We are a national postal operator, and our depot staff push crates and roll carts by hand between sorting lines. We invite designs for a self-driving platform truck that carries crates on its deck and tows one cart.

1. Supply 300 trucks a year.
2. Carry 150 kg on the deck: two 600 x 400 mm crates, long sides across, with all the weight possibly in one of them. Load face no higher than 270 mm.
3. Tow a 300 kg cart with a steady pull of 250 N. Our drawbars end in a flat flange with two vertical M10 bolts 40 mm apart, and must lie level 263 mm above the floor.
4. The cart must swing 60 degrees and pitch and roll 10 degrees, each way. Staff couple it without tools. The loose drawbar, about 3 kg, is stowed on the truck.
5. Reach 6 km/h when a walking operator drives it, and run alone at 3 km/h along the printed markers already on our floors.
6. Work 8 hours with a full deck at 3 km/h, on a 24 V system, and recharge within 3 hours.
7. Stay within 1,100 mm length and 720 mm width, with the top of the hand control at 960 mm. Turn round in a 1.8 m aisle without a cart. Weigh 55 kg.
8. Stop before touching an obstacle when running alone. A touch on the nose must also stop it. Fit a stop switch at the handle. It must hold still without power.
9. Floors are level, dry concrete with paper dust.
10. Depot mechanics change the battery and drive wheels with hand tools, leaving the deck in place. Bearings, seals and rolling wheels must be sizes that several firms sell, as we tender spares separately.
11. The maker should have the usual means of an industrial vehicle builder, in house or through suppliers: machining, casting, forging, sheet work, welding, plastics and rubber moulding, printing, electronics and finishing.

## Design

**What the pull does to a light truck**

Towing is harder on this truck than carrying. The pull acts 263 mm above the floor and tips the truck back about its rear wheels. I estimate an empty mass of 62 kg (608 N), centred 191 mm ahead of the rear axle. The nose then lifts at 608 × 191 / 263 = 442 N. At the rated 250 N, the front wheels keep (608 × 191 − 250 × 263) / 533 = 95 N.

The deck sets the wheel loads. With all 150 kg in the rear crate and a cart behind, each rear wheel carries about 850 N. With all of it in a crate at the deck's front edge, each front wheel carries about 835 N.

**Which wheels drive**

One steered drive wheel at the nose would need only one traction motor. On the empty truck it would slip at about 87 N of pull on a floor with friction 0.5: 0.5 × (608 × 191 − 87 × 263) / 533 = 87 N. So the two rear wheels drive, 490 mm apart, and steer by their difference in speed. Two 100 mm casters carry the nose. The truck turns about the middle of its rear axle, and its front corners sweep a circle of 1.58 m.

The tyres are 165 mm across. Pulling 250 N and rolling a full truck of 212 kg at a coefficient of 0.015 takes 281 N. Two motors of 12 N m give 24 / 0.0825 = 291 N. Their 18 N m peaks would give 436 N, only 1% below the pull that lifts the nose. So the driver holds each peak to 15 N m, which gives 364 N for starting, 18% below the lift. At 6 km/h the wheels turn at 193 rpm.

An in-line gearmotor with a brake is usually about 200 mm long. Only 131 mm lies between the tyre and the battery's tunnel. A direct hub motor puts its 106 x 50 mm stator inside the wheel and needs no gears.

**A wheel held from one side**

Each hub runs on two sealed 6203 bearings on a fixed 17 mm axle, clamped in an aluminium block inboard. The weakest section is the end of the notch where the clamping cap lies. There, 850 N × 81.5 mm = 69 N m over about 370 mm³ gives 190 MPa. That calls for hardened 42CrMo4. The notch's square corner and fatigue are left out, and must be worked out before release. The axle is bored 9 mm for the three motor wires and the encoder lead.

A spring-applied brake of 15 N m sits between hub and block. Two of them hold 30 / 0.0825 = 364 N without power, and their release levers point to the rear opening. Dowels between block, bracket and frame set the wheels parallel.

**Where the battery must lie**

The simplest place for the 7 kg pack is just behind a rear door. That would move the centre of mass about 39 mm aft, and the nose would lift near 350 N, inside the 364 N that the motors may pull. So the pack slides down a tunnel to a dock ahead of the middle, and a folded handle reaches back from it. Two screws through the tunnel's floor lock that handle.

The pack holds 25.2 V × 30 Ah = 756 Wh. That is 108 Wh/kg, an ordinary figure for lithium-ion. I estimate 42 W of standing load and 35 W for rolling a full deck at 3 km/h, which gives 9.8 hours.

**A low deck that carries crates**

Two side rails and six cross members of 40 x 20 x 2 mm S355 tube are welded into a flat frame. If one member took all 1,471 N in the middle of its 544 mm, the moment would be 200 N m and the stress about 105 MPa. A 1.9 mm aluminium plate is riveted on top and backs a 4 mm ABS cover.

At 300 a year, a cover of 610 x 910 mm suits vacuum forming far better than a large injection mould. Forming asks for 2 degrees of draft and rounded edges. The cover's 35 raised discs have soft ramps for the same reason.

**A hitch above the deck**

The drawbar's height lies above the load face, so a hitch on the frame's rear member would need its own tower. The handle's legs already stand there in welded sockets. Two 25 mm square bars join the legs, and the hitch is clamped to the bars. The lower bar lies 4 mm below the line of pull and takes about 95% of it. This welded tow frame is made short and shimmed to the legs, so weld shrinkage can't pull the legs together.

A plain 16 mm pin in a 9.5 mm thick eye would need a hole of about 18.4 mm to tilt 12 degrees, and would bear on its edges. A spherical bearing tilts without that play. The pin is sprung and lifts 34 mm by hand. Steel horns end the swing at 70 degrees.

Each lug of the jaw is bevelled ahead and to both sides, from 25 mm off the pin. With a bevel ahead alone, a drawbar swung out would meet the lower lug after a dip of about 8 degrees. With all three, the last flat point under it lies 27.7 mm along it from the pin, for any swing up to 60 degrees. At a dip of 10.5 degrees it comes down 27.7 × tan 10.5° + 4.77 / cos 10.5° = 9.98 mm there, and has 10 mm. The lower lug also bears a foot: 1,000 N at its tip make 38 N m at the pin's hole, where about 740 mm³ are left, or 51 MPa.

**Seeing the floor and the way ahead**

A camera between the casters reads the markers through a window 99 mm above the floor. Two slanted lamp boards light them. Foam ends close the hood against dust, and a foam sleeve keeps the lamps' light off the lens.

Two cameras and four ultrasonic sensors look ahead. A pressure-sensitive edge runs round the nose on two bent aluminium rails. A safety controller reads this edge and the stop switch, then drops the contactor, the motor torque and the brakes.

**Making 300 a year**

Flat and folded pieces are laser cut and bent, which needs no dedicated tools. Tubes are sawn, and hub pieces are turned. The two corner plates are one shape turned over, drilled in a jig after welding. Small ABS shells with bosses justify small injection moulds. The knob, box clamp and leg bushes are printed in nylon powder. Tyres are vulcanised onto their rims before the magnets go in.

Stators, magnet rings, brakes, casters, battery, servo driver, computer, safety controller and sensors are bought.

**Leads, assembly and service**

Electronics hang in two trays beside the tunnel, with their plugs facing down. Leads enter through grommets, and the belly pans carry none. The handle's leads run in nylon tubes inside its legs, ahead of the cross bolts, to a plug at each foot.

The frame is welded and coated first. Front cameras, casters, deck plate, tunnel, drives, camera hood and trays follow. Then come the cover, bumper, handle, tow frame, rear panels and hitch. The battery and the belly pans go on last. With the battery out, the belly pans off and its leads freed, a drive comes off downwards after four M8 screws.

**Check against the brief**

- Volume: the chosen processes suit six trucks a week, but the shops' capacity is still to be worked out; not costed.
- Deck: met by calculation for 150 kg, at 105 MPa of the tube's 355. The load face is at 241 mm, and there is 817 mm of flat length for the crates' 800 mm.
- Towing: 250 N isn't shown. The motors have 3% in hand at a rolling coefficient of 0.015 and none at 0.02, so drag must be measured, and stronger motors fitted if they fall short. The empty truck needs tyre friction of 0.5, so a dusty floor must be tested; if it grips less, the buyer must be asked for a least deck load. The starting pull is held to 364 N, 18% below the lift, at the price of slower starts; a gyro cuts the torque if the nose still lifts.
- Coupling: met for swing, at 70 degrees, and for the drawbar's bolts, its height (262.5 mm) and coupling without tools. Stowing is open: the hooks on the handle take a bar 29 mm thick, and the buyer must give the drawbar's section and length. Pitch and roll are met by calculation: they reach about 12 degrees straight ahead, and the drawbar can dip 10.5 degrees with the cart swung out to 60.
- Speed: 6 km/h met by calculation for a full truck, which takes 31 N × 1.67 m/s = 52 W of the motors' 500 W. A 250 N pull makes it 469 W, to be tested. Marker running at 3 km/h is to be tested.
- Running time: 9.8 hours estimated without the scanner below, to be tested. Towing a 300 kg cart at a coefficient of 0.02 adds about 49 W at the wheels and cuts it to 6 hours or less.
- Supply and charging: 24 V met. A charge in 2.5 hours needs 12 A from a separate charger, and the socket takes 16 A; to be tested.
- Size: met, at 995 mm long with the coupler swung to its furthest reach, 645 mm wide and 959 mm high. Turning is met at 1.58 m.
- Mass: missed, at about 62 kg against 55. The steel frame and the towing gear are the price. Would the buyer accept this, plus the scanner below? A lighter truck grips less.
- Stopping before contact: missed. The sensors that do it are not safety rated, so a safety-rated laser scanner must be added. It must read the wheels' speed and shorten its field to suit, as set from braking tests: turning in the aisle brings the nose within (1.8 − 1.58) / 2 = 0.11 m of a wall. The pack leaves 756 / 8 − 77 = 17.5 W for it over 8 hours; one of 25 Ah would leave under 2 W.
- Touch on the nose: missed at travel speed. The edge has 5 mm of crush and stops only a creep of 0.04 m/s, to which the truck slows within 0.3 m of an obstacle. I chose a slim edge over a deep bumper, but neither would do. With all the load in the front crate, the rear wheels carry about 410 N. Braking throws weight forward, at the hitch's height or above, and with friction 0.5 leaves them 410 / (1 + 0.5 × 263 / 533) = 329 N. They skid at 164 N, so from 3 km/h, with rolling drag left out, a full truck and cart need at least 512 × 0.83² / (2 × 164) = 1.08 m. From the creep they skid 2.5 mm, after 2 mm while the brakes act. That is 4.5 of the edge's 5 mm, so less grip calls for a slower creep. The scanner must enforce that creep before contact.
- Stop switch and holding without power: met on a level floor, by a latching switch on the handle and brakes good for 364 N, or for the tyres' grip where that is less.
- Floor and dust: seals and foam are fitted; to be tested. Four wheels on a stiff frame without springs can leave one light on an uneven floor, so the buyer must state its flatness, to be checked against the frame's twist.
- Service: met with hex keys: six screws free the battery, and a drive comes off as above.
- Standard spares: met for bearings, seals (20 x 28 x 7 mm) and casters; missed for the drive wheels, whose rims and tyres are made for this truck. Would the buyer tender these to our drawings, as the rim houses the motor?

**1.08 m to stop, 5 mm of edge**

The scanner isn't in the model that follows, and it holds up release. Its place in the nose with a clear view past the bumper, its reading of the wheels' speed and its fields have still to be worked out.

design.py (build123d, millimetres) builds the pieces and their assembly, and ends with product, the parts list, where each made piece names the folder of its shop programs. Its other words: bodies: what moves as one, the first standing still; joins: how the copies of a body hold; joints: a tree, each at 0 in the pose drawn; holds_by: the pair that keeps a setting, or hand, or load; stops: copies that meet at the end of a range; rolls: how it runs on the floor; springs: their two ends; cables: drawn only; order: each copy with the way it comes from, and how far; show: about six seconds of the product at work; along: threaded on before the wire is fixed; carries: the load of its use; yearly: how many are made in a year; spec: the ratings, loads, sizes and flows of such a product; turn: leaves its place by turning; drives: what moves each axis; tools: tool points with their payload. Part 1 of 4:

FILE: design.py
"""Self-driving platform truck that tows carts: two hub motors at the rear, two casters at the front, nose toward -y."""
import functools
import math

from build123d import *


# Sheet gauges
T24, T16, T14, T11, T7, T0, T00 = 0.61, 1.52, 1.9, 3.04, 4.76, 7.94, 9.53
MOULD_DRAFT, GLUE = 1, 0.05
SIDES = (1, -1)  # left, right

# Deck cover
DECK_W, DECK_L, DECK_Z, SKIRT_Z = 610, 910, 240, 112
DRAFT, FRONT_R, REAR_R, EDGE_R = 2, 85, 48, 10
WALL = 4
DISC_D, DISC_H, DISC_PITCH, DISC_Y, DISC_COUNT = 86, 1, 110, -53, (5, 7)
DISC_RAMP = 6  # the soft edge of a thick formed sheet
DIMPLE_D, DIMPLE_Z = 20, DECK_Z - 0.5
DIMPLES = [(s * x, y) for s in SIDES for xs, ys in (((116, 206), (-355, -260)), ((270,), (225, 325))) for x in xs for y in ys]
OPENING_W, OPENING_Z, OPENING_R = 450, 192, 10
EYE_X, EYE_Z, EYE_D, EYE_HOLE = 154, 190, 62, 50
EYE_WINDOW_D, EYE_WINDOW_T, EYE_RISE = 56, 1.5, 3
BEZEL_D, EYE_SCREW, BEZEL_WALL = 47, 20, 2
SONAR_X, SONAR_Z, SONAR_D, SONAR_HOLE = 88, 158, 26, 20
NOSE_SCREWS = [(s * x, -431) for s in SIDES for x in (141, 165)]
DECK_SCREWS = NOSE_SCREWS + [(s * x, y) for s in SIDES for x, y in ((148, 226), (57, 424), (157, 424))]

# Bumper
BUMPER_Z, BUMPER_END, BUMPER_GAP, BUMPER_T, BUMPER_H = 132, -228, 1, 6, 16
BUMPER_SEAM, EDGE_T, EDGE_H, EDGE_R_OUT, EDGE_Z = 2, 9, 16, 6, 129
EDGE_X, END_CAP_L, END_CAP_END, END_CAP_WALL = DECK_W / 2 + BUMPER_GAP + BUMPER_T, 18, 3, 1.5
BUMPER_SIDE_Y, BUMPER_FRONT_X = -260, [s * x for s in SIDES for x in (30, 180)]
SPACER_D, SPACER_L, SPACER_HOLE, TAB_W, TAB_Z = 10, 14, 12, 100, 118

# Frame
TUBE_W, TUBE_H, TUBE_WALL, TUBE_R = 20, 40, 2, 3
FRAME_TOP = DECK_Z - WALL - T14
FRAME_Z = FRAME_TOP - TUBE_H
FRAME_X = DECK_W / 2 + BUMPER_GAP - SPACER_L
RAIL_L, RAIL_Y = 800, 10
MEMBER_L, MEMBER_Y = 2 * (FRAME_X - TUBE_W), (-380, -280, -125, 45, 190, 368)
RIVET_X, RIVET_HOLE, RIVET_HEAD, RIVET_CONE, RIVET_SINK = (-200, 0, 200), 4.1, 7.5, 120, 0.15
RIVET_NUT_HOLE, RIVET_NUT_HEAD, BAY_SCREW_X, TRAY_SCREW_X = 7.1, 1, 99, (124, 260)
PAD_Z, PAD_X, PAD_Y = FRAME_Z - T0, (108, 286), (184, 436)
SOCKET_D, SOCKET_BORE, SOCKET_Z, SOCKET_L, SOCKET_BOLT_Z, SOCKET_SCREW_Z = 31.75, 26, 150, 93, 168, 178
NOSE_Y, NOSE_W, NOSE_Z, NOSE_LIP, NUT_RELIEF = -DECK_L / 2 - BUMPER_GAP + SPACER_L, 484, 114, 22, 9.5

# Hub motors; z runs outward along the axle from the middle of the stator, y is up
TYRE_D, TYRE_W, WHEEL_X, WHEEL_Y = 165, 50, 245, 285
RIM_D, RIM_LIP_D, RIM_LIP = 140, 146, 2
RIM_Z = 37  # the rim runs on bare inboard of the tyre, and sheds the motor's heat there
TYRE_Z, TYRE_R = RIM_Z - RIM_LIP - TYRE_W / 2, 7
KEY_D, KEY_W, KEY_Z = 137, 4, (-8, 4, 16)  # grooves that key the tyre to the rim, between the ends of the cover screws
MAGNET_D, COVER_D, COVER_T, SPIGOT_H, COVER_PCD, COVER_SCREWS, COVER_THREAD = 120, 140, 3, 6, 131, 8, 11
BEARING_BORE, BEARING_D, BEARING_W, ENCODER_BORE = 17, 40, 12, 48  # 6203
RIM_BORE, BOSS_D = MAGNET_D + 2 * GLUE, ENCODER_BORE - 2 * GLUE
INNER_BEARING_Z, OUTER_BEARING_Z = -43, 23
SEAL_D, SEAL_W, SEAL_Z, TRACK_D, TRACK_L = 28, 7, -54, 20, 30.5  # the seal runs on an inner ring IR 17 x 20 x 30.5
NOSE_D, NOSE_FLATS, NOSE_END, NOSE_FLAT_L = 38, 34, -59.5, 11
STATOR_D, STATOR_BORE, STATOR_L, TEETH, POLES, AIR_GAP = 106, 64, 50, 27, 30, 0.5
CARRIER_BORE, CARRIER_END, CARRIER_Z, CARRIER_PCD, CARRIER_HOLE = 20, -7, (10, 22), 42, 11
BRAKE_D, BRAKE_Z, BRAKE_L, BRAKE_PCD, BRAKE_PLUG, LEVER_L = 96, INNER_BEARING_Z - TRACK_L, 25, 60, -43, 140
BRAKE_SCREWS = [(BRAKE_PCD / 2, 0), (0, BRAKE_PCD / 2), (-BRAKE_PCD / 2, 0)]  # ahead of, over and behind the axle: 15 N m are 200 N on a screw
BRAKE_HOLES = BRAKE_SCREWS + [(0, -BRAKE_PCD / 2)]  # the brake fits either way up
BLOCK_W, BLOCK_H, BLOCK_L, BLOCK_LOW, BLOCK_BOLTS, CAP_W = 70, 40, 50, 6, (36, 26), 60
AXLE_END, AXLE_BORE, AXLE_FLAT, SLOT_W, SLOT_Z = -128, 9, 6.5, 7, (-28, -8)
AXLE_FLAT_Z = (BRAKE_Z - BLOCK_L - 0.2, BRAKE_Z + 2)  # the cap lies in this notch, so the axle can't creep out
LEAD_Z, LEAD_R, LEAD_PITCH = -13, 26, 3.4  # where the leads meet the stator
AXLE_LEADS = [(1.7, -1.7), (1.7, 1.7), (-1.7, 1.7), (-1.7, -1.7)]  # three phases and the encoder, each 3 across, in the axle's bore
BRACKET_W, BRACKET_FOOT, BRACKET_BOLT = 76, 79, 65
DOWEL_D, DOWEL_L, DOWEL_PLAY, DOWEL_DEPTH, BLOCK_DOWELS = 5, 12, 0.1, 8, 48  # two dowels in each face set the wheel's toe
HUB_X = WHEEL_X - TYRE_Z
BLOCK_X = HUB_X + BRAKE_Z - BLOCK_L / 2

# Casters
CASTER_X, CASTER_Y, CASTER_D, CASTER_W = 175, MEMBER_Y[1], 100, 32
CASTER_H, TRAIL, CASTER_PLATE, CASTER_HOLES = 130, 32, (100, 80, 4), (80, 60)
CHANNEL_W, CHANNEL_END = 130, 50  # the caster's bracket

# Battery bay and rear panels; the pack lies ahead of the middle, where it holds the nose down in towing
BATTERY, BATTERY_Y, BATTERY_Z, FOAM, FOAM_GAP, GLIDE = (170, 290, 110), -205, 77, (100, 20, 10), 7, (140, 20, 6)
REAR_Y, HANG_Z = PAD_Y[1] + T14, FRAME_Z - RIVET_NUT_HEAD
PLUG, DOCK, DOCK_Z, DOCK_STUDS, DOCK_EAR = (32, 16, 10), (52, 24, 14), 103, 68, 4
BAY_W, BAY_FOOT, BAY_END_Z, BAY_SCREWS = 174, 107, 185, [(s * BAY_SCREW_X, y) for s in SIDES for y in MEMBER_Y[2:]]
PULL_W, PULL_LIP, PULL_H, PULL_HOLE, PULL_SCREWS = 120, 14, (36, 74), (90, 28, 39), [(40, 24), (-40, 24)]  # the pack's handle; heights from its underside
LOCK_SCREWS, LOCK_PLAY = [(s * 35, 405) for s in SIDES], 3.5  # lock that handle to the tray's floor, through slots that take up the pack's length
REAR_X, REAR_BOLTS = (118, 222), [(135, 394), (205, 394)]
REAR_UNIT_X, REAR_PORT_X, REAR_UNIT_Z = 163, 204, 148
MAIN_SWITCH_SCREWS, SOCKET_SCREWS, SPEAKER_SCREWS = [(0, 20), (0, -20)], [(9.5, 12), (-9.5, -12)], [(16, 16), (-16, -16)]
DOOR_W, DOOR_Z, DOOR_SCREWS = 276, (80, 186), [(128, 125), (128, 170)]

# Electronics in two trays beside the battery, signals on the left and drive on the right; plugs face down, over a belly pan that carries no lead
TRAY_X, TRAY_W, TRAY_Y, TRAY_LIP, PAN_Z, PAN_H, POST_H = 199, 178, (-185, 135), 20, 100, 90, 8
TRAY_SCREWS = [(s * x, y) for s in SIDES for x in TRAY_SCREW_X for y in MEMBER_Y[2:4]]
PAN_SCREWS = [(x, y) for x in (-75, 75) for y in (TRAY_Y[0] + 12, TRAY_Y[1] - 12)]  # from the tray's middle line
PORT_X, PORT_Z, PORT_HOLE = (140, 190), 128, 36
HOLDER_RISE, NOSE_LANE, BAY_HOLDERS, CHARGE_HOLDERS, CROSSING_Z = 11, 62, [(230, 88), (300, 157.5)], [(100, 141), (-100, 141)], (158, 214)  # cable holders
UNITS = {  # middle and turn, size, pitch of the screws from above
    "driver": ((-186, 48, 90), (150, 97, 31), (130, 76)),
    "computer": ((194, -122, 0), (110, 90, 32), (90, 70)),
    "contactor": ((-263, 90, 90), (50, 44, 38), (36, 0)),
    "fuse": ((-266, -82, 0), (24, 64, 24), (0, 48)),
    "logic fuse": ((-266, -157, 0), (20, 44, 20), (0, 32)),
    "busbar": ((-266, -4, 0), (22, 80, 22), (0, 64)),
    "safety": ((-186, -108, 0), (100, 115, 45), (80, 95))}
BOARD_T, BOARD_INSET = 1.6, 4
BOARDS = {"power": ((194, 68), (120, 100)), "control": ((194, -26), (100, 80))}
POWER_PLUGS = {"supply": (43, 41), "left brake": (24, 42), "right brake": (6, 42), "coil": (-10, 42), "safety": (-32, 42),
               "left lamp": (43, -42), "right lamp": (30, -42), "driver": (12, -42), "computer": (-6, -41), "link": (-33, -42)}
CONTROL_PLUGS = {"sonar 1": (-30, -32), "sonar 2": (-10, -32), "sonar 3": (10, -32), "sonar 4": (30, -32),
                 "handle": (28, 32), "can": (6, 32), "speaker": (-10, 32), "computer": (-28, 32), "link": (32, 12)}

# Floor camera
HOOD_TOP, HOOD_LIP, HOOD_FLAT, HOOD_W, HOOD_SLOPE, HOOD_Y = 126, 102, 28, 172, 30, (-384, -228)
HOOD_RUN = (HOOD_TOP - T14 - HOOD_LIP) / math.tan(math.radians(HOOD_SLOPE))
HOOD_MID, HOOD_X = sum(HOOD_Y) / 2, CASTER_X - CHANNEL_W / 2
HOOD_SCREWS, HOOD_WINDOW_T, HOOD_FOAM = [(HOOD_MID + s * 60, 158) for s in SIDES], 3, (10, 24)
WINDOW_SCREWS, LAMP, LAMP_SCREWS, LAMP_PLUG, LAMP_LEAD = (156, 120), (20, 124), 96, 57, 3.6
CAMERA, CAMERA_SCREWS, BAFFLE = (32, 32, 22), 24, (32, 44)

# Handle
BAR_D, BAR_WALL, BAR_R = 25.4, 2, 60
POST_X, POST_Y, KNEE_Z, TOP_Z, LEAN = 252, 396, 700, 900, 23
TOP_Y = POST_Y + (TOP_Z - KNEE_Z) * math.tan(math.radians(LEAN))
LEG_Z = SOCKET_Z + 2
GUIDE_D, GUIDE_BORE, GUIDE_Y, GUIDE_L, BUSH_H = 6, 5, -7.4, 540, 5  # the lead's tube, ahead of the bolts that cross each leg
FOOT_PLUG, FOOT_PLUG_AT = (40, 18, 14), (192, 371)
INSIDE_X = POST_X - BAR_D / 2
PANEL_Y, PANEL_Z, PANEL_SCREW_Z = POST_Y - 14, (447, 585), (470, 560)
CROSS_Y, CROSS_Z, CROSS_L, U_BOLT_R = POST_Y + BAR_D, 628, 560, 15.8
CLIP_X, CLIP_W, CLIP_FLANGE, CLIP_SCREWS, HOOK_DROP, HOOK_REACH, HOOK_LIP = 62, 55, 46, [(-14, -32), (14, -32)], 56, 45, 38
TOW_BAR, TOW_WALL, TOW_R, TOW_Z, TOW_BOLT_Z, CHANNEL_Z = 25, 1.6, 4, (258.5, 342.5), (286, 315), (244, 358)
SHIM_W, SHIM_Z, SHIMS, CHANNEL_PLAY = 18, (276, CHANNEL_Z[1]), 2, 0.5  # the welded tow frame is made short, and shimmed to the legs
TOW_X = INSIDE_X - SHIMS * T24 - T11
GRIP_D, GRIP_END = 34, 181
POD_D, POD_END, POD_END_D, POD_TILT, POD_WALL, POD_SPLIT = 56, 72, 42, 10, 2.5, 0.2
RING_X, RING_W, RING_D, RING_BORE = 43, 6, 58, 50
STRIP_W, STRIP_LEDS, BRIDGE_Y = 5, 8, (9, 15)
MARK_D, MARK_X, MARK_Y = 3.5, 38, (-12, -4, 4, 12)
TURRET_D, TURRET_Z, KNOB_D, KNOB_Z, KNOB_DIMPLES = 36, 34, 44, (38, 59), (24, 8)
POD_SCREWS, POD_SEAT, POD_BOARD, POD_BOARD_Z, POD_BOARD_SCREWS, POD_LEAD_X, POD_LEAD_HOLE = (60, 37), 10, (62, 27), 16, 38, 35, 10
HANDLE_PLUGS = {"lead": (26.5, -3.5), "left ring": (26.5, 8), "right ring": (-26.5, 8)}
STICK_PIVOT, STICK_D, STICK_THREAD, STICK_TILT, GATE, POD_PEG = 24, 5, 7, 20, 12.7, 9
BOX, BOX_ALONG, BOX_X, BOX_Y, BUTTON_PITCH = (70, 28, 110), 114, 13, 24, 26
BOX_WALL, BOX_SCREWS, BOX_PEG, BOX_PEG_L, BUTTON_HOLE = 2.5, (61, 101), 10.6, 14, 16.27
CLAMP_W, CLAMP_SCREWS, CLAMP_GAP = 22, 35, 0.1
BUTTON_Y, STRAP_L, CORD_L, CORD_D, STRAP_EYE_D = BOX_Y + 15, 80, 75, 1.6, 3.5

# Hitch
SADDLE_W, SADDLE_LOW, SADDLE_END, SADDLE_NOSE, SADDLE_SLOT, SADDLE_SLOT_X = 105, 248, 446, 20, (23, 4), 31.5
SADDLE_Y, SADDLE_Z = POST_Y - TOW_BAR / 2, TOW_Z[1] + TOW_BAR / 2
PLATE_Y, PLATE_Z = POST_Y + TOW_BAR / 2, (243, 354)
PLATE_BACK = PLATE_Y + T0
STUDS = [(s * 38, z) for s in SIDES for z in (298, 320)]
PLATE_DOWEL_X, PLATE_DOWEL_D, PLATE_DOWEL_L = 36, 4, 14
SLEEVE_D, SLEEVE_L = 12, TOW_BAR - 0.2  # the plates spring onto the bars, then seat on the sleeves
THROAT, PIN_D, PIN_HOLE, PIN_TAPER, LIFT = 30, 16, 16.5, 2.5, 34
PIN_Y = PLATE_BACK + THROAT
BALL_BORE, BALL_D, BALL_W, RACE_D, RACE_W = 17, 29, 20, 35, 12  # spherical plain bearing GE 17 FW
RACE_SEAT = RACE_D - 0.04  # 35 P7
COUPLER_R, COUPLER_NECK, COUPLER_HEAD, COUPLER_L, DRAWBAR_HOLES, SWING, TILT = 25, 26, (72, 32), 56, 40, 70, 12
LUG_ROOT, LUG_TIP, LUG_L = 96, 40, 38  # the jaw tapers, to clear the drawbar's bolts as it swings
LUG_FLAT, FLARE, FLARE_TURN, JAW, LUG_TENON, SEAT_TENON, TENON_PLAY = 25, 30, 50, BALL_W + 1.5, 44, 20, 0.2
SEAT_W, SEAT_PLAY, SEAT_MOUTH = 76, 0.5, 30
JAW_Z = PLATE_Z[0] + T00
COUPLER_Z = JAW_Z + BALL_W / 2
COLLAR_Z, COLLAR_H, COLLAR_D = JAW_Z + JAW + T00 + 1, 10, 28
SPRING_D, SPRING_WIRE, SPRING_FREE = 25, 1.5, 92
SPRING_L = SADDLE_Z - COLLAR_Z - COLLAR_H

# Standard parts
CLEAR = {3: 3.4, 4: 4.5, 5: 5.5, 6: 6.6, 8: 9, 10: 11}
PITCH = {3: 0.5, 4: 0.7, 5: 0.8, 6: 1, 8: 1.25, 10: 1.5}
CLINCH = {3: (4.2, 6.3, 1.5), 4: (5.4, 7.9, 2), 5: (6.4, 8.7, 2)}  # shank, body, height
STANDOFF = {3: 4.2}
WASHER_T = 1.6
KEY = {3: 2, 4: 2.5, 5: 3, 6: 4, 8: 5}
LOCK_NUT = {4: (7, 3.2, 5), 5: (8, 4.7, 6.2), 6: (10, 5.2, 7), 8: (13, 6.8, 9.2)}  # across flats, hexagon, height

# Turned outlines as (radius, z, chamfer), from the axis or bore at the low end, outward, up and back in
PRESS = 0.06
SHANK_R, SLIP_R = [(BEARING_BORE + fit) / 2 for fit in (-0.05, -0.01)]  # in the block; 17 g6, as the inner rings stand still under the load
KNURL_R, SHANK_END, SHOULDER_Z, TIP_Z = (CARRIER_BORE + PRESS) / 2, INNER_BEARING_Z - 1, INNER_BEARING_Z + BEARING_W, OUTER_BEARING_Z + BEARING_W
AXLE = [(AXLE_BORE / 2, AXLE_END, 0.5), (SHANK_R, AXLE_END, 1), (SHANK_R, SHANK_END), (SLIP_R, SHANK_END), (SLIP_R, SHOULDER_Z), (11, SHOULDER_Z), (11, CARRIER_Z[0]),
        (KNURL_R, CARRIER_Z[0]), (KNURL_R, CARRIER_Z[1], 0.4), (SLIP_R, CARRIER_Z[1]), (SLIP_R, TIP_Z, 1), (AXLE_BORE / 2, TIP_Z)]
CARRIER = [(28, CARRIER_END), (STATOR_BORE / 2 - GLUE, CARRIER_END, 0.8), (STATOR_BORE / 2 - GLUE, STATOR_L / 2), (34, STATOR_L / 2), (34, STATOR_L / 2 + 2.5, 0.5), (28, STATOR_L / 2 + 2.5), (28, CARRIER_Z[1]),
           (CARRIER_BORE / 2, CARRIER_Z[1]), (CARRIER_BORE / 2, CARRIER_Z[0], 0.6), (28, CARRIER_Z[0])]
TYRE_IN, TYRE_OUT = TYRE_Z - TYRE_W / 2, TYRE_Z + TYRE_W / 2
TYRE_BED = [(RIM_D / 2, TYRE_IN), *[(d / 2, z + k * KEY_W / 2) for z in KEY_Z for d, k in ((RIM_D, -1), (KEY_D, -1), (KEY_D, 1), (RIM_D, 1))], (RIM_D / 2, TYRE_OUT)]
RIM = [(RIM_BORE / 2, -RIM_Z, 2.1), (RIM_D / 2, -RIM_Z, 1), (RIM_D / 2, TYRE_IN - RIM_LIP), (RIM_LIP_D / 2, TYRE_IN - RIM_LIP, 0.5), (RIM_LIP_D / 2, TYRE_IN), *TYRE_BED,
       (RIM_LIP_D / 2, TYRE_OUT), (RIM_LIP_D / 2, RIM_Z, 0.5), (RIM_BORE / 2, RIM_Z, 2.1),
       (RIM_BORE / 2, STATOR_L / 2 + 5), (RIM_BORE / 2 - 1, STATOR_L / 2 + 5), (RIM_BORE / 2 - 1, STATOR_L / 2 + 1), (RIM_BORE / 2, STATOR_L / 2 + 1)]
SPIGOT_R, SPIGOT_Z, COVER_Z = RIM_BORE / 2 - 0.03, RIM_Z - SPIGOT_H, RIM_Z + COVER_T
SEAT_R = BEARING_D / 2 - 0.01  # 40 N7, with retaining compound for when the hub is warm
OUTER_COVER = [(SEAT_R, OUTER_BEARING_Z, 0.6), (BOSS_D / 2, OUTER_BEARING_Z, 0.5), (BOSS_D / 2, SPIGOT_Z), (SPIGOT_R, SPIGOT_Z, 0.5), (SPIGOT_R, RIM_Z), (COVER_D / 2, RIM_Z), (COVER_D / 2, COVER_Z, 0.5),
               (0, COVER_Z), (0, TIP_Z + 1.5), (17, TIP_Z + 1.5), (17, TIP_Z), (SEAT_R, TIP_Z)]
INNER_COVER = [(SEAL_D / 2, NOSE_END, 0.8), (NOSE_D / 2, NOSE_END, 0.5), (NOSE_D / 2, INNER_BEARING_Z - 3), (BOSS_D / 2, INNER_BEARING_Z - 3, 1), (BOSS_D / 2, -COVER_Z), (COVER_D / 2, -COVER_Z, 0.5), (COVER_D / 2, -RIM_Z), (SPIGOT_R, -RIM_Z),
               (SPIGOT_R, -SPIGOT_Z, 0.5), (BOSS_D / 2, -SPIGOT_Z), (BOSS_D / 2, 5.5 - SPIGOT_Z, 0.5), (SEAT_R, 5.5 - SPIGOT_Z, 0.6), (SEAT_R, INNER_BEARING_Z), (17, INNER_BEARING_Z), (17, INNER_BEARING_Z - 1),
               (11, INNER_BEARING_Z - 1), (11, SEAL_Z + SEAL_W), (SEAL_D / 2, SEAL_Z + SEAL_W)]
SPACER = [(CLEAR[5] / 2, 0), (SPACER_D / 2, 0, 0.4), (SPACER_D / 2, SPACER_L, 0.4), (CLEAR[5] / 2, SPACER_L)]
SLEEVE = [(CLEAR[6] / 2, 0), (SLEEVE_D / 2, 0, 0.4), (SLEEVE_D / 2, SLEEVE_L, 0.4), (CLEAR[6] / 2, SLEEVE_L)]
SOCKET = [(SOCKET_BORE / 2, 0), (SOCKET_D / 2, 0), (SOCKET_D / 2, SOCKET_L), (SOCKET_BORE / 2, SOCKET_L, 1)]
PIN_L = SADDLE_Z + T11 - PLATE_Z[0] + 1.5
HITCH_PIN = [(0, -PIN_L), (PIN_D / 2 - 0.03, -PIN_L, PIN_TAPER), (PIN_D / 2 - 0.03, 0), (12, 0), (12, 3), (7, 3), (7, 11), (12, 11), (12, 15, 1), (0, 15)]
LATCH_COLLAR = [(PIN_D / 2, 0, 0.5), (COLLAR_D / 2, 0, 0.5), (COLLAR_D / 2, COLLAR_H), (10, COLLAR_H), (10, COLLAR_H + SPRING_L - LIFT, 0.5), (PIN_D / 2, COLLAR_H + SPRING_L - LIFT, 0.5)]

UP, DOWN, LEFT, RIGHT, BACK, FRONT = (0, 0, 1), (0, 0, -1), (1, 0, 0), (-1, 0, 0), (0, 1, 0), (0, -1, 0)
ON, UNDER = (Align.CENTER, Align.CENTER, Align.MIN), (Align.CENTER, Align.CENTER, Align.MAX)
CUT = Mode.SUBTRACT


# ---------------------------------------------------------------- sketches and places
def at(point, way=UP):
    """A place whose z points along way."""
    return Location(Plane(origin=point, z_dir=way))


def across_y(y):
    """The plane at y with x to the right and z up; it faces the nose."""
    return Plane.XZ.offset(-y)


def grid(dx, dy, x=0, y=0):
    """The corners of a hole pattern; a pitch of 0 gives one row."""
    return sorted({(x + i * dx / 2, y + j * dy / 2) for i in SIDES for j in SIDES})


def circle_of(pcd, count):
    return [(pcd / 2 * math.cos(k * math.tau / count), pcd / 2 * math.sin(k * math.tau / count)) for k in range(count)]


def chamfered(outline):
    """The corners of a turned outline, with its chamfers cut."""
    points = []
    for before, here, after in zip(outline[-1:] + outline, outline, outline[1:] + outline[:1]):
        corner = Vector(here[:2])
        points += [corner + (Vector(n[:2]) - corner).normalized() * here[2] for n in (before, after)] if here[2:] else [corner]
    return [(p.X, p.Y) for p in points]


def half_section(outline):
    with BuildSketch(Plane.XZ) as section:
        with BuildLine():
            Polyline(chamfered(outline), close=True)
        make_face()
    return section.sketch


def folded(plane, middle, t, radius=None):
    """The section of a bent sheet, from the corners of its middle line; radius is the inner one, or one for each bend."""
    points = [Vector(p) for p in middle]
    ways = [(b - a).normalized() for a, b in zip(points, points[1:])]
    normals = [Vector(-w.Y, w.X) for w in ways]
    mitres = [normals[0], *((a + b) / (1 + a.dot(b)) for a, b in zip(normals, normals[1:])), normals[-1]]
    inner = radius if isinstance(radius, list) else [radius or t] * (len(points) - 2)
    faces = {side: [p + m * (side * t / 2) for p, m in zip(points, mitres)] for side in SIDES}
    with BuildSketch(plane) as section:
        with BuildLine():
            Polyline(faces[1] + faces[-1][::-1], close=True)
        make_face()
        for side in SIDES:
            for corner, r, a, b in zip(faces[side][1:], inner, ways, ways[1:]):
                fillet(section.vertices().sort_by_distance(corner)[0], r + t * (a.cross(b).Z * side < 0))
    return section.sketch


def both_sides(half):
    """A middle line that is the same to the left and right, from its right half."""
    return [(-u, v) for u, v in half[::-1]] + half


def discs(plane, d, points):
    with BuildSketch(plane) as sketch:
        with Locations(*points):
            Circle(d / 2)
    return sketch.sketch


def tube_section(plane, w, h, wall, r):
    with BuildSketch(plane) as section:
        RectangleRounded(w, h, r)
        RectangleRounded(w - 2 * wall, h - 2 * wall, r - wall, mode=CUT)
    return section.sketch


def blind_thread(d, depth):
    """A tapped hole below z = 0, with the core drill's run-on and point."""
    core, deep = (d - PITCH[d]) / 2, depth + 4 * PITCH[d]
    with BuildPart() as hole:
        revolve(half_section([(0, -deep - 0.6 * core), (core, -deep), (core, -depth), (d / 2, -depth), (d / 2, 0), (0, 0)]), Axis.Z)
    return hole.part


def lean_in(z):
    return (z - SKIRT_Z) * math.tan(math.radians(DRAFT))


def on_skirt(x, z, turn=0):
    """A place on the skirt's outside, z pointing out of it: on the nose, or round a front corner by turn."""
    out, rise = Vector(math.sin(math.radians(turn)), -math.cos(math.radians(turn))), math.radians(DRAFT)
    origin = Vector(x, FRONT_R - DECK_L / 2, z) + out * (FRONT_R - lean_in(z))
    return Location(Plane(origin, Vector(-out.Y, out.X), out * math.cos(rise) + Vector(0, 0, math.sin(rise))))


CORNER_X = DECK_W / 2 - FRONT_R
BEZEL_SCREWS, EYE_SCREWS = [[p for s in SIDES for p in grid(pitch, 0, s * EYE_X, EYE_Z)] for pitch in (2 * EYE_SCREW, CAMERA_SCREWS)]
DECK_RIVETS = [(x, y) for y in MEMBER_Y for x in RIVET_X]
SONARS = [on_skirt(-CORNER_X, SONAR_Z, -45), on_skirt(-SONAR_X, SONAR_Z), on_skirt(SONAR_X, SONAR_Z), on_skirt(CORNER_X, SONAR_Z, 45)]
BUMPER_POSTS = [at((s * FRAME_X, BUMPER_SIDE_Y, BUMPER_Z), (s, 0, 0)) for s in SIDES] + [at((x, NOSE_Y, BUMPER_Z), FRONT) for x in BUMPER_FRONT_X]
HUBS = [Location(Plane((s * HUB_X, WHEEL_Y, TYRE_D / 2), (0, s, 0), (s, 0, 0))) for s in SIDES]
LAMPS = [Pos(0, HOOD_MID, 0) * Rot(0, 0, turn) * Pos(HOOD_FLAT + HOOD_RUN / 2, 0, (HOOD_TOP + HOOD_LIP) / 2) * Rot(0, 180 + HOOD_SLOPE, 0) * Pos(0, 0, T14 / 2) for turn in (0, 180)]
BRAKES = [hub * Pos(0, 0, BRAKE_Z) * Rot(0, 0, turn) for hub, turn in zip(HUBS, (0, 180))]  # both levers point aft
POD = Pos(0, TOP_Y, TOP_Z) * Rot(POD_TILT, 0, 0)
SWITCH_BOX = Pos(-POST_X, POST_Y, KNEE_Z) * Rot(-LEAN, 0, 0) * Pos(0, 0, BOX_ALONG)
BRACKET_BOLTS, BRACKET_DOWELS = [grid(pitch, 2 * BRACKET_BOLT, BLOCK_X, WHEEL_Y) for pitch in (BLOCK_BOLTS[1], 0)]
UNIT_PLACES = {name: Pos(x, y, HANG_Z - T14) * Rot(0, 180, turn) for name, ((x, y, turn), _, _) in UNITS.items()}
BOARD_PLACES = {name: Pos(x, y, HANG_Z - POST_H) * Rot(0, 180, 0) for name, ((x, y), _) in BOARDS.items()}


def spot(place, *point):
    return tuple((place * Pos(*point)).position)


def corner_holes(name, middle=(0, 0)):
    return grid(*(v - 2 * BOARD_INSET for v in BOARDS[name][1]), *middle)


BOARD_HOLES = [p for name in BOARDS for p in corner_holes(name, BOARDS[name][0])]
UNIT_HOLES = [spot(place, u, v, 0)[:2] for name, place in UNIT_PLACES.items() for u, v in grid(*UNITS[name][2])]


# ---------------------------------------------------------------- cover and bumper
@functools.cache
def deck_body(inset):
    """The cover's outside, or the room within it, with the raised discs."""
    foot = DISC_D / 2 - inset * DISC_H / DISC_RAMP / 2
    with BuildPart() as body:
        with BuildSketch(Plane.XY.offset(SKIRT_Z)) as plan:
            Rectangle(DECK_W - 2 * inset, DECK_L - 2 * inset)
            fillet(plan.vertices().group_by(Axis.Y)[0], FRONT_R - inset)
            fillet(plan.vertices().group_by(Axis.Y)[-1], REAR_R - inset)
        extrude(amount=DECK_Z - inset - SKIRT_Z, taper=DRAFT)
        fillet(body.faces().sort_by(Axis.Z)[-1].edges(), EDGE_R - 1.25 * inset)
        with Locations((0, DISC_Y, DECK_Z - inset)), GridLocations(DISC_PITCH, DISC_PITCH, *DISC_COUNT):
            Cone(foot, foot - DISC_RAMP, DISC_H, align=ON)
    return body.part


def make_deck_cover():
    outside, room = deck_body(0), deck_body(WALL)
    with BuildPart() as cover:
        add(outside)
        add(room, mode=CUT)
        with BuildSketch(across_y(DECK_L / 2)):
            with Locations((0, SKIRT_Z)):
                RectangleRounded(OPENING_W, 2 * (OPENING_Z - SKIRT_Z), OPENING_R)
        extrude(amount=15, mode=CUT)
        extrude(discs(across_y(-DECK_L / 2), EYE_HOLE, grid(2 * EYE_X, 0, 0, EYE_Z)), -15, mode=CUT)
        extrude(discs(Plane.XY.offset(DECK_Z), SOCKET_D + 1.25, grid(2 * POST_X, 0, 0, POST_Y)), -2 * WALL, mode=CUT)
        extrude(discs(Plane.XY.offset(DIMPLE_Z), DIMPLE_D, DIMPLES), 2 * DISC_H, mode=CUT)
        with Locations(*SONARS):
            Cylinder(SONAR_HOLE / 2, 20, mode=CUT)
        with Locations(*BUMPER_POSTS):
            Cylinder(SPACER_HOLE / 2, SPACER_L, align=ON, mode=CUT)
        with Locations(*[(x, y, DECK_Z) for x, y in DECK_SCREWS]):
            CounterSinkHole(CLEAR[4] / 2, 4.5, 2 * WALL, 90)
    return cover.part


BEZEL_SEAT = Plane((0, 0, NOSE_Y + DECK_L / 2 - lean_in(EYE_Z))).rotated((-DRAFT, 0, 0))


def make_bezel():
    """A cup that is screwed to the sensor bar from behind; its flange leans with the skirt."""
    r, height, bosses = BEZEL_D / 2, BEZEL_SEAT.origin.Z, grid(2 * EYE_SCREW, 0)
    with BuildPart() as bezel:
        extrude(discs(Plane.XY, 2 * r, [(0, 0)]), height + 1, taper=-MOULD_DRAFT)
        extrude(discs(BEZEL_SEAT, EYE_D, [(0, 0)]), EYE_RISE, taper=3)
        extrude(discs(BEZEL_SEAT.offset(EYE_RISE - EYE_WINDOW_T), EYE_WINDOW_D + 0.4, [(0, 0)]), 5, taper=-4, mode=CUT)
        extrude(discs(Plane.XY.offset(BEZEL_WALL), 2 * (r - BEZEL_WALL), [(0, 0)]), 2 * height, taper=-MOULD_DRAFT, mode=CUT)
        with BuildSketch(Plane.XY.offset(BEZEL_WALL + 4)):
            with Locations(*bosses):
                RectangleRounded(6.4, 7, 2)
        extrude(amount=-4, taper=-MOULD_DRAFT)
        extrude(discs(Plane.XY, 29, [(0, 0)]), BEZEL_WALL, mode=CUT)
        extrude(discs(Plane.XY, 4, bosses), BEZEL_WALL + 4, mode=CUT)
    return bezel.part


def make_eye_window():
    with BuildPart() as window:
        Cylinder(EYE_WINDOW_D / 2, EYE_WINDOW_T, align=ON)
    return window.part


def bumper_path(out, whole=True):
    """Round the nose from the left, or only to the seam in its middle."""
    x, y = DECK_W / 2 + out, -DECK_L / 2 - out
    with BuildLine() as path:
        FilletPolyline((x, BUMPER_END), (x, y), *([(-x, y), (-x, BUMPER_END)] if whole else [(BUMPER_SEAM / 2, y)]), radius=FRONT_R + out)
    return path.line


RAIL_POSTS = [Pos(0, 0, -BUMPER_Z) * p for p in BUMPER_POSTS if p.position.X > 0]


def make_bumper_rail():
    """The left half; turned over, it is the right one."""
    out = BUMPER_GAP + BUMPER_T / 2
    with BuildPart() as rail:
        with BuildSketch(across_y(BUMPER_END)):
            with Locations((DECK_W / 2 + out, 0)):
                Rectangle(BUMPER_T, BUMPER_H)
        sweep(path=bumper_path(out, whole=False))
        with Locations(*[p * Pos(0, 0, SPACER_L + BUMPER_T) for p in RAIL_POSTS]):
            Hole(2.5, BUMPER_T)  # M5
    return rail.part


def edge_section(y, wall=0):
    """The safety edge at y, on the rail's outer face."""
    with BuildSketch(across_y(y)) as section:
        with Locations((EDGE_X, 0)):
            Rectangle(EDGE_T + wall, EDGE_H + 2 * wall, align=(Align.MIN, Align.CENTER))
        fillet(section.vertices().group_by(Axis.X)[-1], EDGE_R_OUT + wall)
    return section.sketch


def make_safety_edge():
    with BuildPart() as edge:
        sweep(edge_section(BUMPER_END), bumper_path(BUMPER_GAP + BUMPER_T))
    return edge.part


def make_edge_cap(outlet=False):
    """Seals an end of the safety edge; the right one lets its lead out."""
    with BuildPart() as cap:
        extrude(edge_section(BUMPER_END + END_CAP_END, END_CAP_WALL), END_CAP_L + END_CAP_END)
        extrude(edge_section(BUMPER_END, GLUE), END_CAP_L, mode=CUT)
        if outlet:
            extrude(discs(across_y(BUMPER_END), 3.2, [(EDGE_X + EDGE_T / 2, 0)]), -END_CAP_END, mode=CUT)
    return cap.part


def turned(outline):
    with BuildPart() as piece:
        revolve(half_section(outline), Axis.Z)
    return piece.part


def plain_ring(bore, d, height):
    return turned([(bore / 2, 0), (d / 2, 0), (d / 2, height), (bore / 2, height)])


def make_bumper_spacer():
    return turned(SPACER)


# ---------------------------------------------------------------- frame
def make_side_rail():
    with BuildPart() as rail:
        extrude(tube_section(Plane.XZ, TUBE_W, TUBE_H, TUBE_WALL, TUBE_R), RAIL_L / 2, both=True)
    return rail.part


def make_rail_plug():
    with BuildPart() as plug:
        with BuildSketch():
            RectangleRounded(TUBE_W, TUBE_H - 1, TUBE_R)
        extrude(amount=3)
        extrude(tube_section(Plane.XY, TUBE_W - 2 * TUBE_WALL + 0.04, TUBE_H - 2 * TUBE_WALL + 0.04, 1.5, 2), -10)
    return plug.part


def make_cross_member():
    """Its rivet holes are drilled through the deck plate's, on the welded frame."""
    with BuildPart() as member:
        extrude(tube_section(Plane.YZ, TUBE_W, TUBE_H, TUBE_WALL, TUBE_R), MEMBER_L / 2, both=True)
        extrude(discs(Plane.XY, RIVET_HOLE, [(x, 0) for x in RIVET_X]), TUBE_H, mode=CUT)
        extrude(discs(Plane.XY, RIVET_NUT_HOLE, [(s * x, 0) for s in SIDES for x in (BAY_SCREW_X, *TRAY_SCREW_X)]), -TUBE_H, mode=CUT)  # for the trays' rivet nuts; the spare ones drain the tube
    return member.part


def make_corner_plate():
    """Carries a drive bracket, a handle socket and a rear panel."""
    with BuildPart() as plate:
        with BuildSketch() as plan:
            with Locations((sum(PAD_X) / 2, sum(PAD_Y) / 2)):
                Rectangle(PAD_X[1] - PAD_X[0], PAD_Y[1] - PAD_Y[0])
            fillet(plan.vertices().group_by(Axis.Y)[-1].sort_by(Axis.X)[-1], 30)
            with Locations((PAD_X[0], PAD_Y[1])):
                RectangleRounded(2 * (REAR_X[1] - PAD_X[0]), 60, 12, mode=CUT)
            with Locations((226, WHEEL_Y - 5)):
                RectangleRounded(80, 146, 12, mode=CUT)
            with Locations((BLOCK_X + 10, WHEEL_Y)):
                RectangleRounded(48, 96, 12, mode=CUT)
            with Locations((POST_X, POST_Y)):
                Circle(SOCKET_D / 2 + 0.2, mode=CUT)
        extrude(amount=T0)
        for d, places in ((8, BRACKET_BOLTS), (DOWEL_D, BRACKET_DOWELS), (6, REAR_BOLTS)):
            extrude(discs(Plane.XY, d, places), T0, mode=CUT)
    return plate.part


def make_handle_socket():
    """Bored and cross drilled in the welded frame; a set screw takes the play out of the leg."""
    with BuildPart() as socket:
        revolve(half_section(SOCKET), Axis.Z)
        extrude(discs(Plane.YZ, CLEAR[8], [(0, SOCKET_BOLT_Z - SOCKET_Z)]), SOCKET_D, both=True, mode=CUT)
        extrude(discs(Plane.XZ, 5, [(0, SOCKET_SCREW_Z - SOCKET_Z)]), SOCKET_D, mode=CUT)
    return socket.part


def make_sensor_bar():
    """A channel across the nose; its lower lip carries the bumper's posts over to the caster brackets."""
    face, y, low, top = across_y(NOSE_Y), NOSE_Y + T11 / 2, NOSE_Z + T11 / 2, FRAME_TOP - T11 / 2
    with BuildPart() as bar:
        extrude(folded(Plane.YZ, [(NOSE_Y + NOSE_LIP, low), (y, low), (y, top), (MEMBER_Y[0] - TUBE_W / 2, top)], T11), NOSE_W / 2, both=True)
        with BuildSketch(face):
            with Locations((0, 180)):
                RectangleRounded(124, 68, 10)
            with Locations(*grid(2 * SONAR_X, 0, 0, SONAR_Z)):
                Circle(SONAR_D / 2)
            with Locations(*grid(2 * EYE_X, 0, 0, EYE_Z)):
                Circle(7.5)
            with Locations(*BEZEL_SCREWS):
                Circle(CLEAR[3] / 2)
        extrude(amount=-T11, mode=CUT)
        extrude(discs(face, 3, EYE_SCREWS), -T11, mode=CUT)
        extrude(discs(face, CLEAR[6], [(x, BUMPER_Z) for x in BUMPER_FRONT_X]), -T11, mode=CUT)  # wide, so that the bumper can be set
        extrude(discs(Plane.XY.offset(FRAME_TOP), NUT_RELIEF, NOSE_SCREWS), -T11, mode=CUT)
    return bar.part


def make_bumper_tab():
    with BuildPart() as tab:
        extrude(folded(Plane.XZ, [(-TUBE_W - 4, -T11 / 2), (-T11 / 2, -T11 / 2), (-T11 / 2, TAB_Z - FRAME_Z)], T11), TAB_W / 2, both=True)
        chamfer(tab.edges().filter_by(Axis.X).group_by(Axis.Z)[0], 30)
        extrude(discs(Plane.YZ, CLEAR[6], [(0, BUMPER_Z - FRAME_Z)]), -T11, mode=CUT)
    return tab.part


def make_deck_plate():
    with BuildPart() as plate:
        with BuildSketch() as plan:
            Rectangle(2 * FRAME_X - 4, DECK_L - 32)
            fillet(plan.vertices().group_by(Axis.Y)[0], FRONT_R - 15)
            fillet(plan.vertices().group_by(Axis.Y)[-1], REAR_R - 10)
        extrude(amount=T14)
        extrude(discs(Plane.XY, SOCKET_D + 1.25, grid(2 * POST_X, 0, 0, POST_Y)), T14, mode=CUT)
        extrude(discs(Plane.XY, CLINCH[4][0], DECK_SCREWS), T14, mode=CUT)
        with Locations(*[(x, y, T14 - RIVET_SINK) for x, y in DECK_RIVETS]):
            CounterSinkHole(RIVET_HOLE / 2, RIVET_HEAD / 2, T14, RIVET_CONE)
    return plate.part


# ---------------------------------------------------------------- hub motor, its inside
def make_axle():
    """Hardened and ground; the carrier's seat has a straight knurl, which holds when the stator is hot."""
    with BuildPart() as axle:
        revolve(half_section(AXLE), Axis.Z)
        with Locations((0, -AXLE_FLAT - 5, AXLE_FLAT_Z[0])):
            Box(20, 10, AXLE_FLAT_Z[1] - AXLE_FLAT_Z[0], align=ON, mode=CUT)
        with BuildSketch(Plane.XZ):
            with Locations((0, sum(SLOT_Z) / 2)):
                SlotOverall(SLOT_Z[1] - SLOT_Z[0], SLOT_W, rotation=90)
        extrude(amount=15, both=True, mode=CUT)
    return axle.part


def make_lead_seal():
    """Silicone that closes the axle's bore round the leads."""
    with BuildPart() as seal:
        Cylinder(AXLE_BORE / 2 - 0.02, 10, align=ON)
        extrude(discs(Plane.XY, 3, AXLE_LEADS), 10, mode=CUT)
    return seal.part


def make_stator_carrier():
    with BuildPart() as carrier:
        revolve(half_section(CARRIER), Axis.Z)
        extrude(discs(Plane.XY, CARRIER_HOLE, circle_of(CARRIER_PCD, 6)), STATOR_L, mode=CUT)
    return carrier.part


def make_rim():
    """The tyre's bed has a straight knurl. Rim, tyre and magnets are renewed as one: they come off the axle's free end."""
    hole = blind_thread(4, COVER_THREAD)
    with BuildPart() as rim:
        revolve(half_section(RIM), Axis.Z)
        with Locations(*[at((x, y, s * RIM_Z), (0, 0, s)) for s in SIDES for x, y in circle_of(COVER_PCD, COVER_SCREWS)]):
            add(hole, mode=CUT)
    return rim.part


def make_outer_cover():
    with BuildPart() as cover:
        revolve(half_section(OUTER_COVER), Axis.Z)
        extrude(discs(Plane.XY, CLEAR[4], circle_of(COVER_PCD, COVER_SCREWS)), COVER_Z, mode=CUT)
    return cover.part


def make_inner_cover():
    with BuildPart() as cover:
        revolve(half_section(INNER_COVER), Axis.Z)
        extrude(discs(Plane.XY, CLEAR[4], circle_of(COVER_PCD, COVER_SCREWS)), -COVER_Z, mode=CUT)
        with Locations(*[(0, s * (NOSE_FLATS / 2 + 5), NOSE_END) for s in SIDES]):
            Box(NOSE_D, 10, NOSE_FLAT_L, align=ON, mode=CUT)  # these flats drive the brake disc
    return cover.part


def make_tyre():
    """Vulcanised onto the rim, between its two lips and into its grooves."""
    with BuildPart() as tyre:
        with BuildSketch(Plane.XZ) as section:
            with BuildLine():
                Polyline((TYRE_D / 2, TYRE_OUT), *TYRE_BED[::-1], (TYRE_D / 2, TYRE_IN), close=True)
            make_face()
            fillet(section.vertices().group_by(Axis.X)[-1], TYRE_R)
        revolve(axis=Axis.Z)
    return tyre.part


def make_stator():
    """Bought wound lamination stack with its phase terminal and thermistor."""
    with BuildPart() as stator:
        with BuildSketch():
            Circle(STATOR_D / 2)
            Circle(STATOR_D / 2 - 2.5, mode=CUT)
            with PolarLocations(STATOR_D / 2 - 1, TEETH, 180 / TEETH):
                Rectangle(5, 2.2, mode=CUT)
            with PolarLocations(43.5, TEETH):
                Rectangle(16, 5)
            Circle(STATOR_BORE / 2 + 5)
            Circle(STATOR_BORE / 2, mode=CUT)
        extrude(amount=STATOR_L / 2, both=True)
        with PolarLocations(43.7, TEETH):
            Box(12, 8.2, STATOR_L + 9)
        with Locations((0, LEAD_R + 4, LEAD_Z - LEAD_PITCH)):
            Box(14, 8, 12)
    return stator.part


def make_magnet_ring():
    """Bought steel ring lined with magnets."""
    with BuildPart() as ring:
        with BuildSketch():
            Circle(MAGNET_D / 2)
            Circle(STATOR_D / 2 + AIR_GAP, mode=CUT)
            with PolarLocations(STATOR_D / 2 + AIR_GAP, POLES):
                Rectangle(6, 1, mode=CUT)
        extrude(amount=STATOR_L / 2 + 1, both=True)
    return ring.part


def make_encoder_ring():
    return plain_ring(ENCODER_BORE, 54, 5)


def make_encoder_head():
    with BuildPart() as head:
        with BuildSketch(Plane.XY.offset(-SPIGOT_Z + 1)):
            Circle(STATOR_BORE / 2)
            Circle(27.6, mode=CUT)
            Rectangle(24, STATOR_BORE, align=(Align.CENTER, Align.MAX), mode=Mode.INTERSECT)
        extrude(amount=SPIGOT_Z + LEAD_Z + 2)
        with Locations((0, -LEAD_R - 1.5, LEAD_Z - 1)):
            Box(10, 3, 8)
    return head.part


def make_bearing_inner():
    return turned([(BEARING_BORE / 2, 0), (12.2, 0), (12.2, 3.95), (11, 3.95), (11, 8.05), (12.2, 8.05), (12.2, BEARING_W), (BEARING_BORE / 2, BEARING_W)])


def make_bearing_outer():
    return turned([(12.25, 0.3), (17, 0.3), (17, 0), (BEARING_D / 2, 0, 0.3), (BEARING_D / 2, BEARING_W, 0.3), (17, BEARING_W), (17, BEARING_W - 0.3),
                   (12.25, BEARING_W - 0.3), (12.25, 8), (11.05, 8), (11.05, 4), (12.25, 4)])


def make_bearing_spring():
    return plain_ring(17.3, 23, OUTER_BEARING_Z - CARRIER_Z[1])


def make_shaft_seal():
    return turned([(10.6, 0), (SEAL_D / 2, 0), (SEAL_D / 2, SEAL_W, 0.4), (12.8, SEAL_W), (12.8, 1.5), (11.6, 1.5), (11.2, 5.5), (TRACK_D / 2, 5)])


def make_seal_track():
    """Hardened ring under the seal; it also spaces the bearing from the axle block, which sets the brake's running gap."""
    return turned([(BEARING_BORE / 2, 0), (TRACK_D / 2, 0, 0.5), (TRACK_D / 2, TRACK_L, 0.5), (BEARING_BORE / 2, TRACK_L)])


def make_cover_ring():
    with BuildPart() as ring:
        Torus(MAGNET_D / 2 + 0.75, 0.75)
    return ring.part

def make_brake_body():
    """Bought spring-applied brake: magnet, springs, armature and end plate. Its release lever reaches the rear opening, and works a switch."""
    bore = TRACK_D / 2 + 0.1
    with BuildPart() as brake:
        revolve(half_section([(bore, 0), (BRAKE_D / 2, 0, 1), (BRAKE_D / 2, BRAKE_L, 0.5), (26, BRAKE_L), (26, 21.1), (39, 21.1), (39, 15.9), (20, 15.9), (20, 13), (bore, 13)]), Axis.Z)
        with Locations(at((BRAKE_D / 2 - 2, 0, 13), LEFT)):
            Cylinder(4, LEVER_L - BRAKE_D / 2, align=ON)
        with Locations(at((LEVER_L, 0, 13), LEFT)):
            Cylinder(8, 24, align=UNDER)
        with Locations((BRAKE_PLUG, 0, -4)):
            Box(9, 9, 8)
        extrude(discs(Plane.XY, 5, BRAKE_HOLES), 12, mode=CUT)
    return brake.part


def make_brake_disc():
    with BuildPart() as disc:
        extrude(discs(Plane.XY.offset(16), 76, [(0, 0)]), 5)
        with BuildSketch():
            Circle(NOSE_D / 2 + 0.05)
            Rectangle(2 * NOSE_D, NOSE_FLATS + 0.1, mode=Mode.INTERSECT)
        extrude(amount=BRAKE_L, mode=CUT)
    return disc.part


def make_axle_block():
    with BuildPart() as block:
        with BuildSketch():
            with Locations((0, (BLOCK_H - BLOCK_LOW) / 2)):
                Rectangle(BLOCK_W, BLOCK_H + BLOCK_LOW)
            SlotCenterPoint((0, -10), (0, 0), BEARING_BORE, mode=CUT)
            with Locations(*BRAKE_SCREWS):
                Circle(CLEAR[5] / 2, mode=CUT)
        extrude(amount=BLOCK_L / 2, both=True)
        extrude(discs(Plane.XZ, CLEAR[8], grid(*BLOCK_BOLTS)), BLOCK_H, both=True, mode=CUT)
        for d, depth in ((DOWEL_D, DOWEL_DEPTH), (DOWEL_D - 0.2, DOWEL_DEPTH + 2)):
            extrude(discs(across_y(BLOCK_H), d, grid(BLOCK_DOWELS, 0)), depth, mode=CUT)
    return block.part


def make_axle_cap():
    """Four bolts at 7 N m press it on the axle's flat with 18 kN."""
    with BuildPart() as cap:
        with BuildSketch():
            RectangleRounded(CAP_W, BLOCK_L, 4)
            with Locations(*grid(*BLOCK_BOLTS)):
                Circle(CLEAR[8] / 2, mode=CUT)
        extrude(amount=T0)
    return cap.part


BRACKET_DOWEL_HOLES = grid(0, BLOCK_DOWELS) + grid(0, 2 * BRACKET_BOLT)


def make_drive_bracket():
    y, top = (BRACKET_W + T7) / 2, PAD_Z - TYRE_D / 2 - BLOCK_H - T7 / 2
    with BuildPart() as bracket:
        extrude(folded(Plane.YZ, both_sides([(y, T7 / 2), (y, top), (BRACKET_FOOT, top)]), T7, 5), BLOCK_L / 2, both=True)
        extrude(discs(Plane.XY, CLEAR[8], grid(BLOCK_BOLTS[1], BLOCK_BOLTS[0]) + grid(BLOCK_BOLTS[1], 2 * BRACKET_BOLT)), top + T7, mode=CUT)
        extrude(discs(Plane.XY, DOWEL_D + DOWEL_PLAY, BRACKET_DOWEL_HOLES), top + T7, mode=CUT)
    return bracket.part


# ---------------------------------------------------------------- casters, their brackets
def make_caster_bracket():
    """A channel under two cross members; it runs on to the sensor bar as the bumper's strut."""
    x, top, front = (CHANNEL_W - T7) / 2, FRAME_Z - CASTER_H, NOSE_Y + T11 - CASTER_Y
    with BuildPart() as bracket:
        extrude(folded(across_y(front), both_sides([(x, T7 / 2), (x, top)]), T7, 5), CHANNEL_END - front, dir=BACK)
        chamfer(bracket.edges().filter_by(Axis.X).group_by(Axis.Z)[-1].group_by(Axis.Y)[-1], 32)
        with BuildSketch():
            Circle(25)
            with Locations(*grid(*CASTER_HOLES)):
                Circle(CLEAR[8] / 2)
            with Locations((0, front)):
                RectangleRounded(88, 2 * (-front - CHANNEL_END), 12)  # lets the camera in, and a key reach the bumper's screw
        extrude(amount=T7, mode=CUT)
        extrude(discs(Plane.YZ, 4, [(y - CASTER_Y, z - CASTER_H) for y, z in HOOD_SCREWS]), CHANNEL_W, both=True, mode=CUT)
    return bracket.part


def make_caster_plate():
    with BuildPart() as plate:
        with BuildSketch():
            RectangleRounded(*CASTER_PLATE[:2], 8)
            with Locations(*grid(*CASTER_HOLES)):
                Circle(CLEAR[8] / 2, mode=CUT)
        extrude(amount=-CASTER_PLATE[2])
        revolve(half_section([(0, -20), (24, -20), (24, -16.1), (10, -16.1), (10, -7), (34, -7), (34, -CASTER_PLATE[2]), (0, -CASTER_PLATE[2])]), Axis.Z)
    return plate.part


def make_caster_fork():
    axle_z, gap = CASTER_D / 2 - CASTER_H, CASTER_W / 2 + 4
    with BuildPart() as fork:
        revolve(half_section([(10.05, -16), (36, -16), (36, -7.05, 2), (10.05, -7.05)]), Axis.Z)
        with BuildSketch(Plane.YZ) as leg:
            Polygon((-26, -15), (TRAIL - 11, axle_z - 7), (TRAIL + 13, axle_z), (27, -15), align=None)
            with Locations((TRAIL, axle_z)):
                Circle(13.5)
        for s in SIDES:
            extrude(leg.sketch.moved(Pos(s * (gap + 4.3), 0, 0)), 3, dir=(s, 0, 0))
        with Locations(at((0, TRAIL, axle_z), LEFT)):
            Cylinder(6, 2 * gap + 12)
            with Locations((0, 0, gap + 9), (0, 0, -gap - 9)):
                Cylinder(8, 5)
    return fork.part


def make_caster_wheel():
    with BuildPart() as wheel:
        Cylinder(CASTER_D / 2, CASTER_W)
        fillet(wheel.edges().filter_by(GeomType.CIRCLE), 7)
        with Locations((0, 0, CASTER_W / 2), (0, 0, -CASTER_W / 2)):
            Cylinder(36, 12, mode=CUT)
        Cylinder(16, CASTER_W + 16.4)
        Cylinder(6.03, 2 * CASTER_W, mode=CUT)
    return wheel.part


# ---------------------------------------------------------------- battery bay
def make_battery_tray():
    """A tunnel from the rear opening; its end wall stops the plug of a pack that is upside down."""
    x, low, top = (BAY_W + T14) / 2, BATTERY_Z - T14 / 2, HANG_Z - T14 / 2
    with BuildPart() as tray:
        extrude(folded(across_y(BATTERY_Y + 4), both_sides([(x, low), (x, top), (BAY_FOOT, top)]), T14), PAD_Y[1] - BATTERY_Y - 8, dir=BACK)
        extrude(folded(Plane.YZ, [(BATTERY_Y - T14 / 2, BAY_END_Z), (BATTERY_Y - T14 / 2, low), (BATTERY_Y + 20, low)], T14), BAY_W / 2 - 10, both=True)
        extrude(discs(Plane.XY.offset(HANG_Z), CLEAR[6], BAY_SCREWS), -T14, mode=CUT)
        with BuildSketch(Plane.XY.offset(BATTERY_Z)):
            with Locations(*LOCK_SCREWS):
                SlotCenterToCenter(LOCK_PLAY, CLEAR[5], rotation=90)
        extrude(amount=-T14, mode=CUT)
        with BuildSketch(across_y(BATTERY_Y)):
            with Locations((0, DOCK_Z)):
                RectangleRounded(PLUG[0] + 6, PLUG[1] + 6, 3)
                with Locations(*grid(DOCK_STUDS, 0)):
                    Circle(2)
        extrude(amount=T14, mode=CUT)
    return tray.part


def make_battery():
    with BuildPart() as pack:
        with Locations((0, BATTERY[1] / 2, 0)):
            Box(*BATTERY, align=ON)
        fillet(pack.edges(), 5)
        with Locations(Location(across_y(0)) * Pos(0, DOCK_Z - BATTERY_Z)):
            Box(*PLUG, align=ON)
        chamfer(pack.faces().sort_by(Axis.Y)[0].edges(), 2.5)  # finds the dock
        with Locations((0, BATTERY[1], 80)):
            Box(90, 30, 22, mode=CUT)  # hand hold
        extrude(discs(across_y(BATTERY[1]), 5, PULL_SCREWS), 8, mode=CUT)
    return pack.part


def make_battery_handle():
    """Screwed to the pack: a hand draws the pack out by it. The door's pad pushes it home, and two screws through the tray's floor lock it there."""
    length, x, low, gap = REAR_Y - FOAM_GAP - BATTERY_Y - BATTERY[1], (PULL_W - T14) / 2, T14 / 2, 2 * T14 + 1
    with BuildPart() as handle:
        extrude(folded(across_y(gap), both_sides([(x, low), (x, PULL_LIP)]), T14), length - 2 * gap, dir=BACK)
        extrude(folded(Plane.YZ, [(low, PULL_H[0]), (low, low), (length - low, low), (length - low, PULL_H[1])], T14), PULL_W / 2 - gap, both=True)
        fillet(handle.edges().filter_by(Axis.Y).group_by(Axis.Z)[-1], 12)
        extrude(discs(Plane.XZ, CLEAR[5], PULL_SCREWS), -T14, mode=CUT)
        extrude(discs(Plane.XY, CLINCH[5][0], [(x, y - BATTERY_Y - BATTERY[1]) for x, y in LOCK_SCREWS]), T14, mode=CUT)
        with BuildSketch(across_y(length)):
            with Locations((0, PULL_HOLE[2])):
                SlotOverall(*PULL_HOLE[:2])
        extrude(amount=T14, mode=CUT)
    return handle.part


def make_glide_strip():
    """Stands 1 clear of the pack's top, and keeps it from jumping."""
    with BuildPart() as strip:
        Box(*GLIDE, align=UNDER)
        chamfer(strip.edges().filter_by(Axis.X).group_by(Axis.Z)[0], 3)
    return strip.part


def make_battery_dock():
    """Bought socket that the pack plugs into as it slides home."""
    with BuildPart() as dock:
        Box(*DOCK, align=ON)
        Box(DOCK_STUDS + 14, 16, DOCK_EAR, align=ON)
        Box(PLUG[0] + 0.6, PLUG[1] + 0.6, PLUG[2] - T14, align=ON, mode=CUT)
        extrude(discs(Plane.XY, 5.5, grid(DOCK_STUDS, 0)), DOCK_EAR, mode=CUT)
    return dock.part


def make_battery_pad():
    with BuildPart() as pad:
        with BuildSketch():
            RectangleRounded(*FOAM[:2], 2)
        extrude(amount=FOAM[2])
    return pad.part


def make_battery_door():
    with BuildPart() as door:
        with BuildSketch():
            with Locations((0, sum(DOOR_Z) / 2)):
                RectangleRounded(DOOR_W, DOOR_Z[1] - DOOR_Z[0], 8)
            with Locations(*[(s * x, z) for s in SIDES for x, z in DOOR_SCREWS]):
                Circle(CLEAR[5] / 2, mode=CUT)
        extrude(amount=T14)
    return door.part
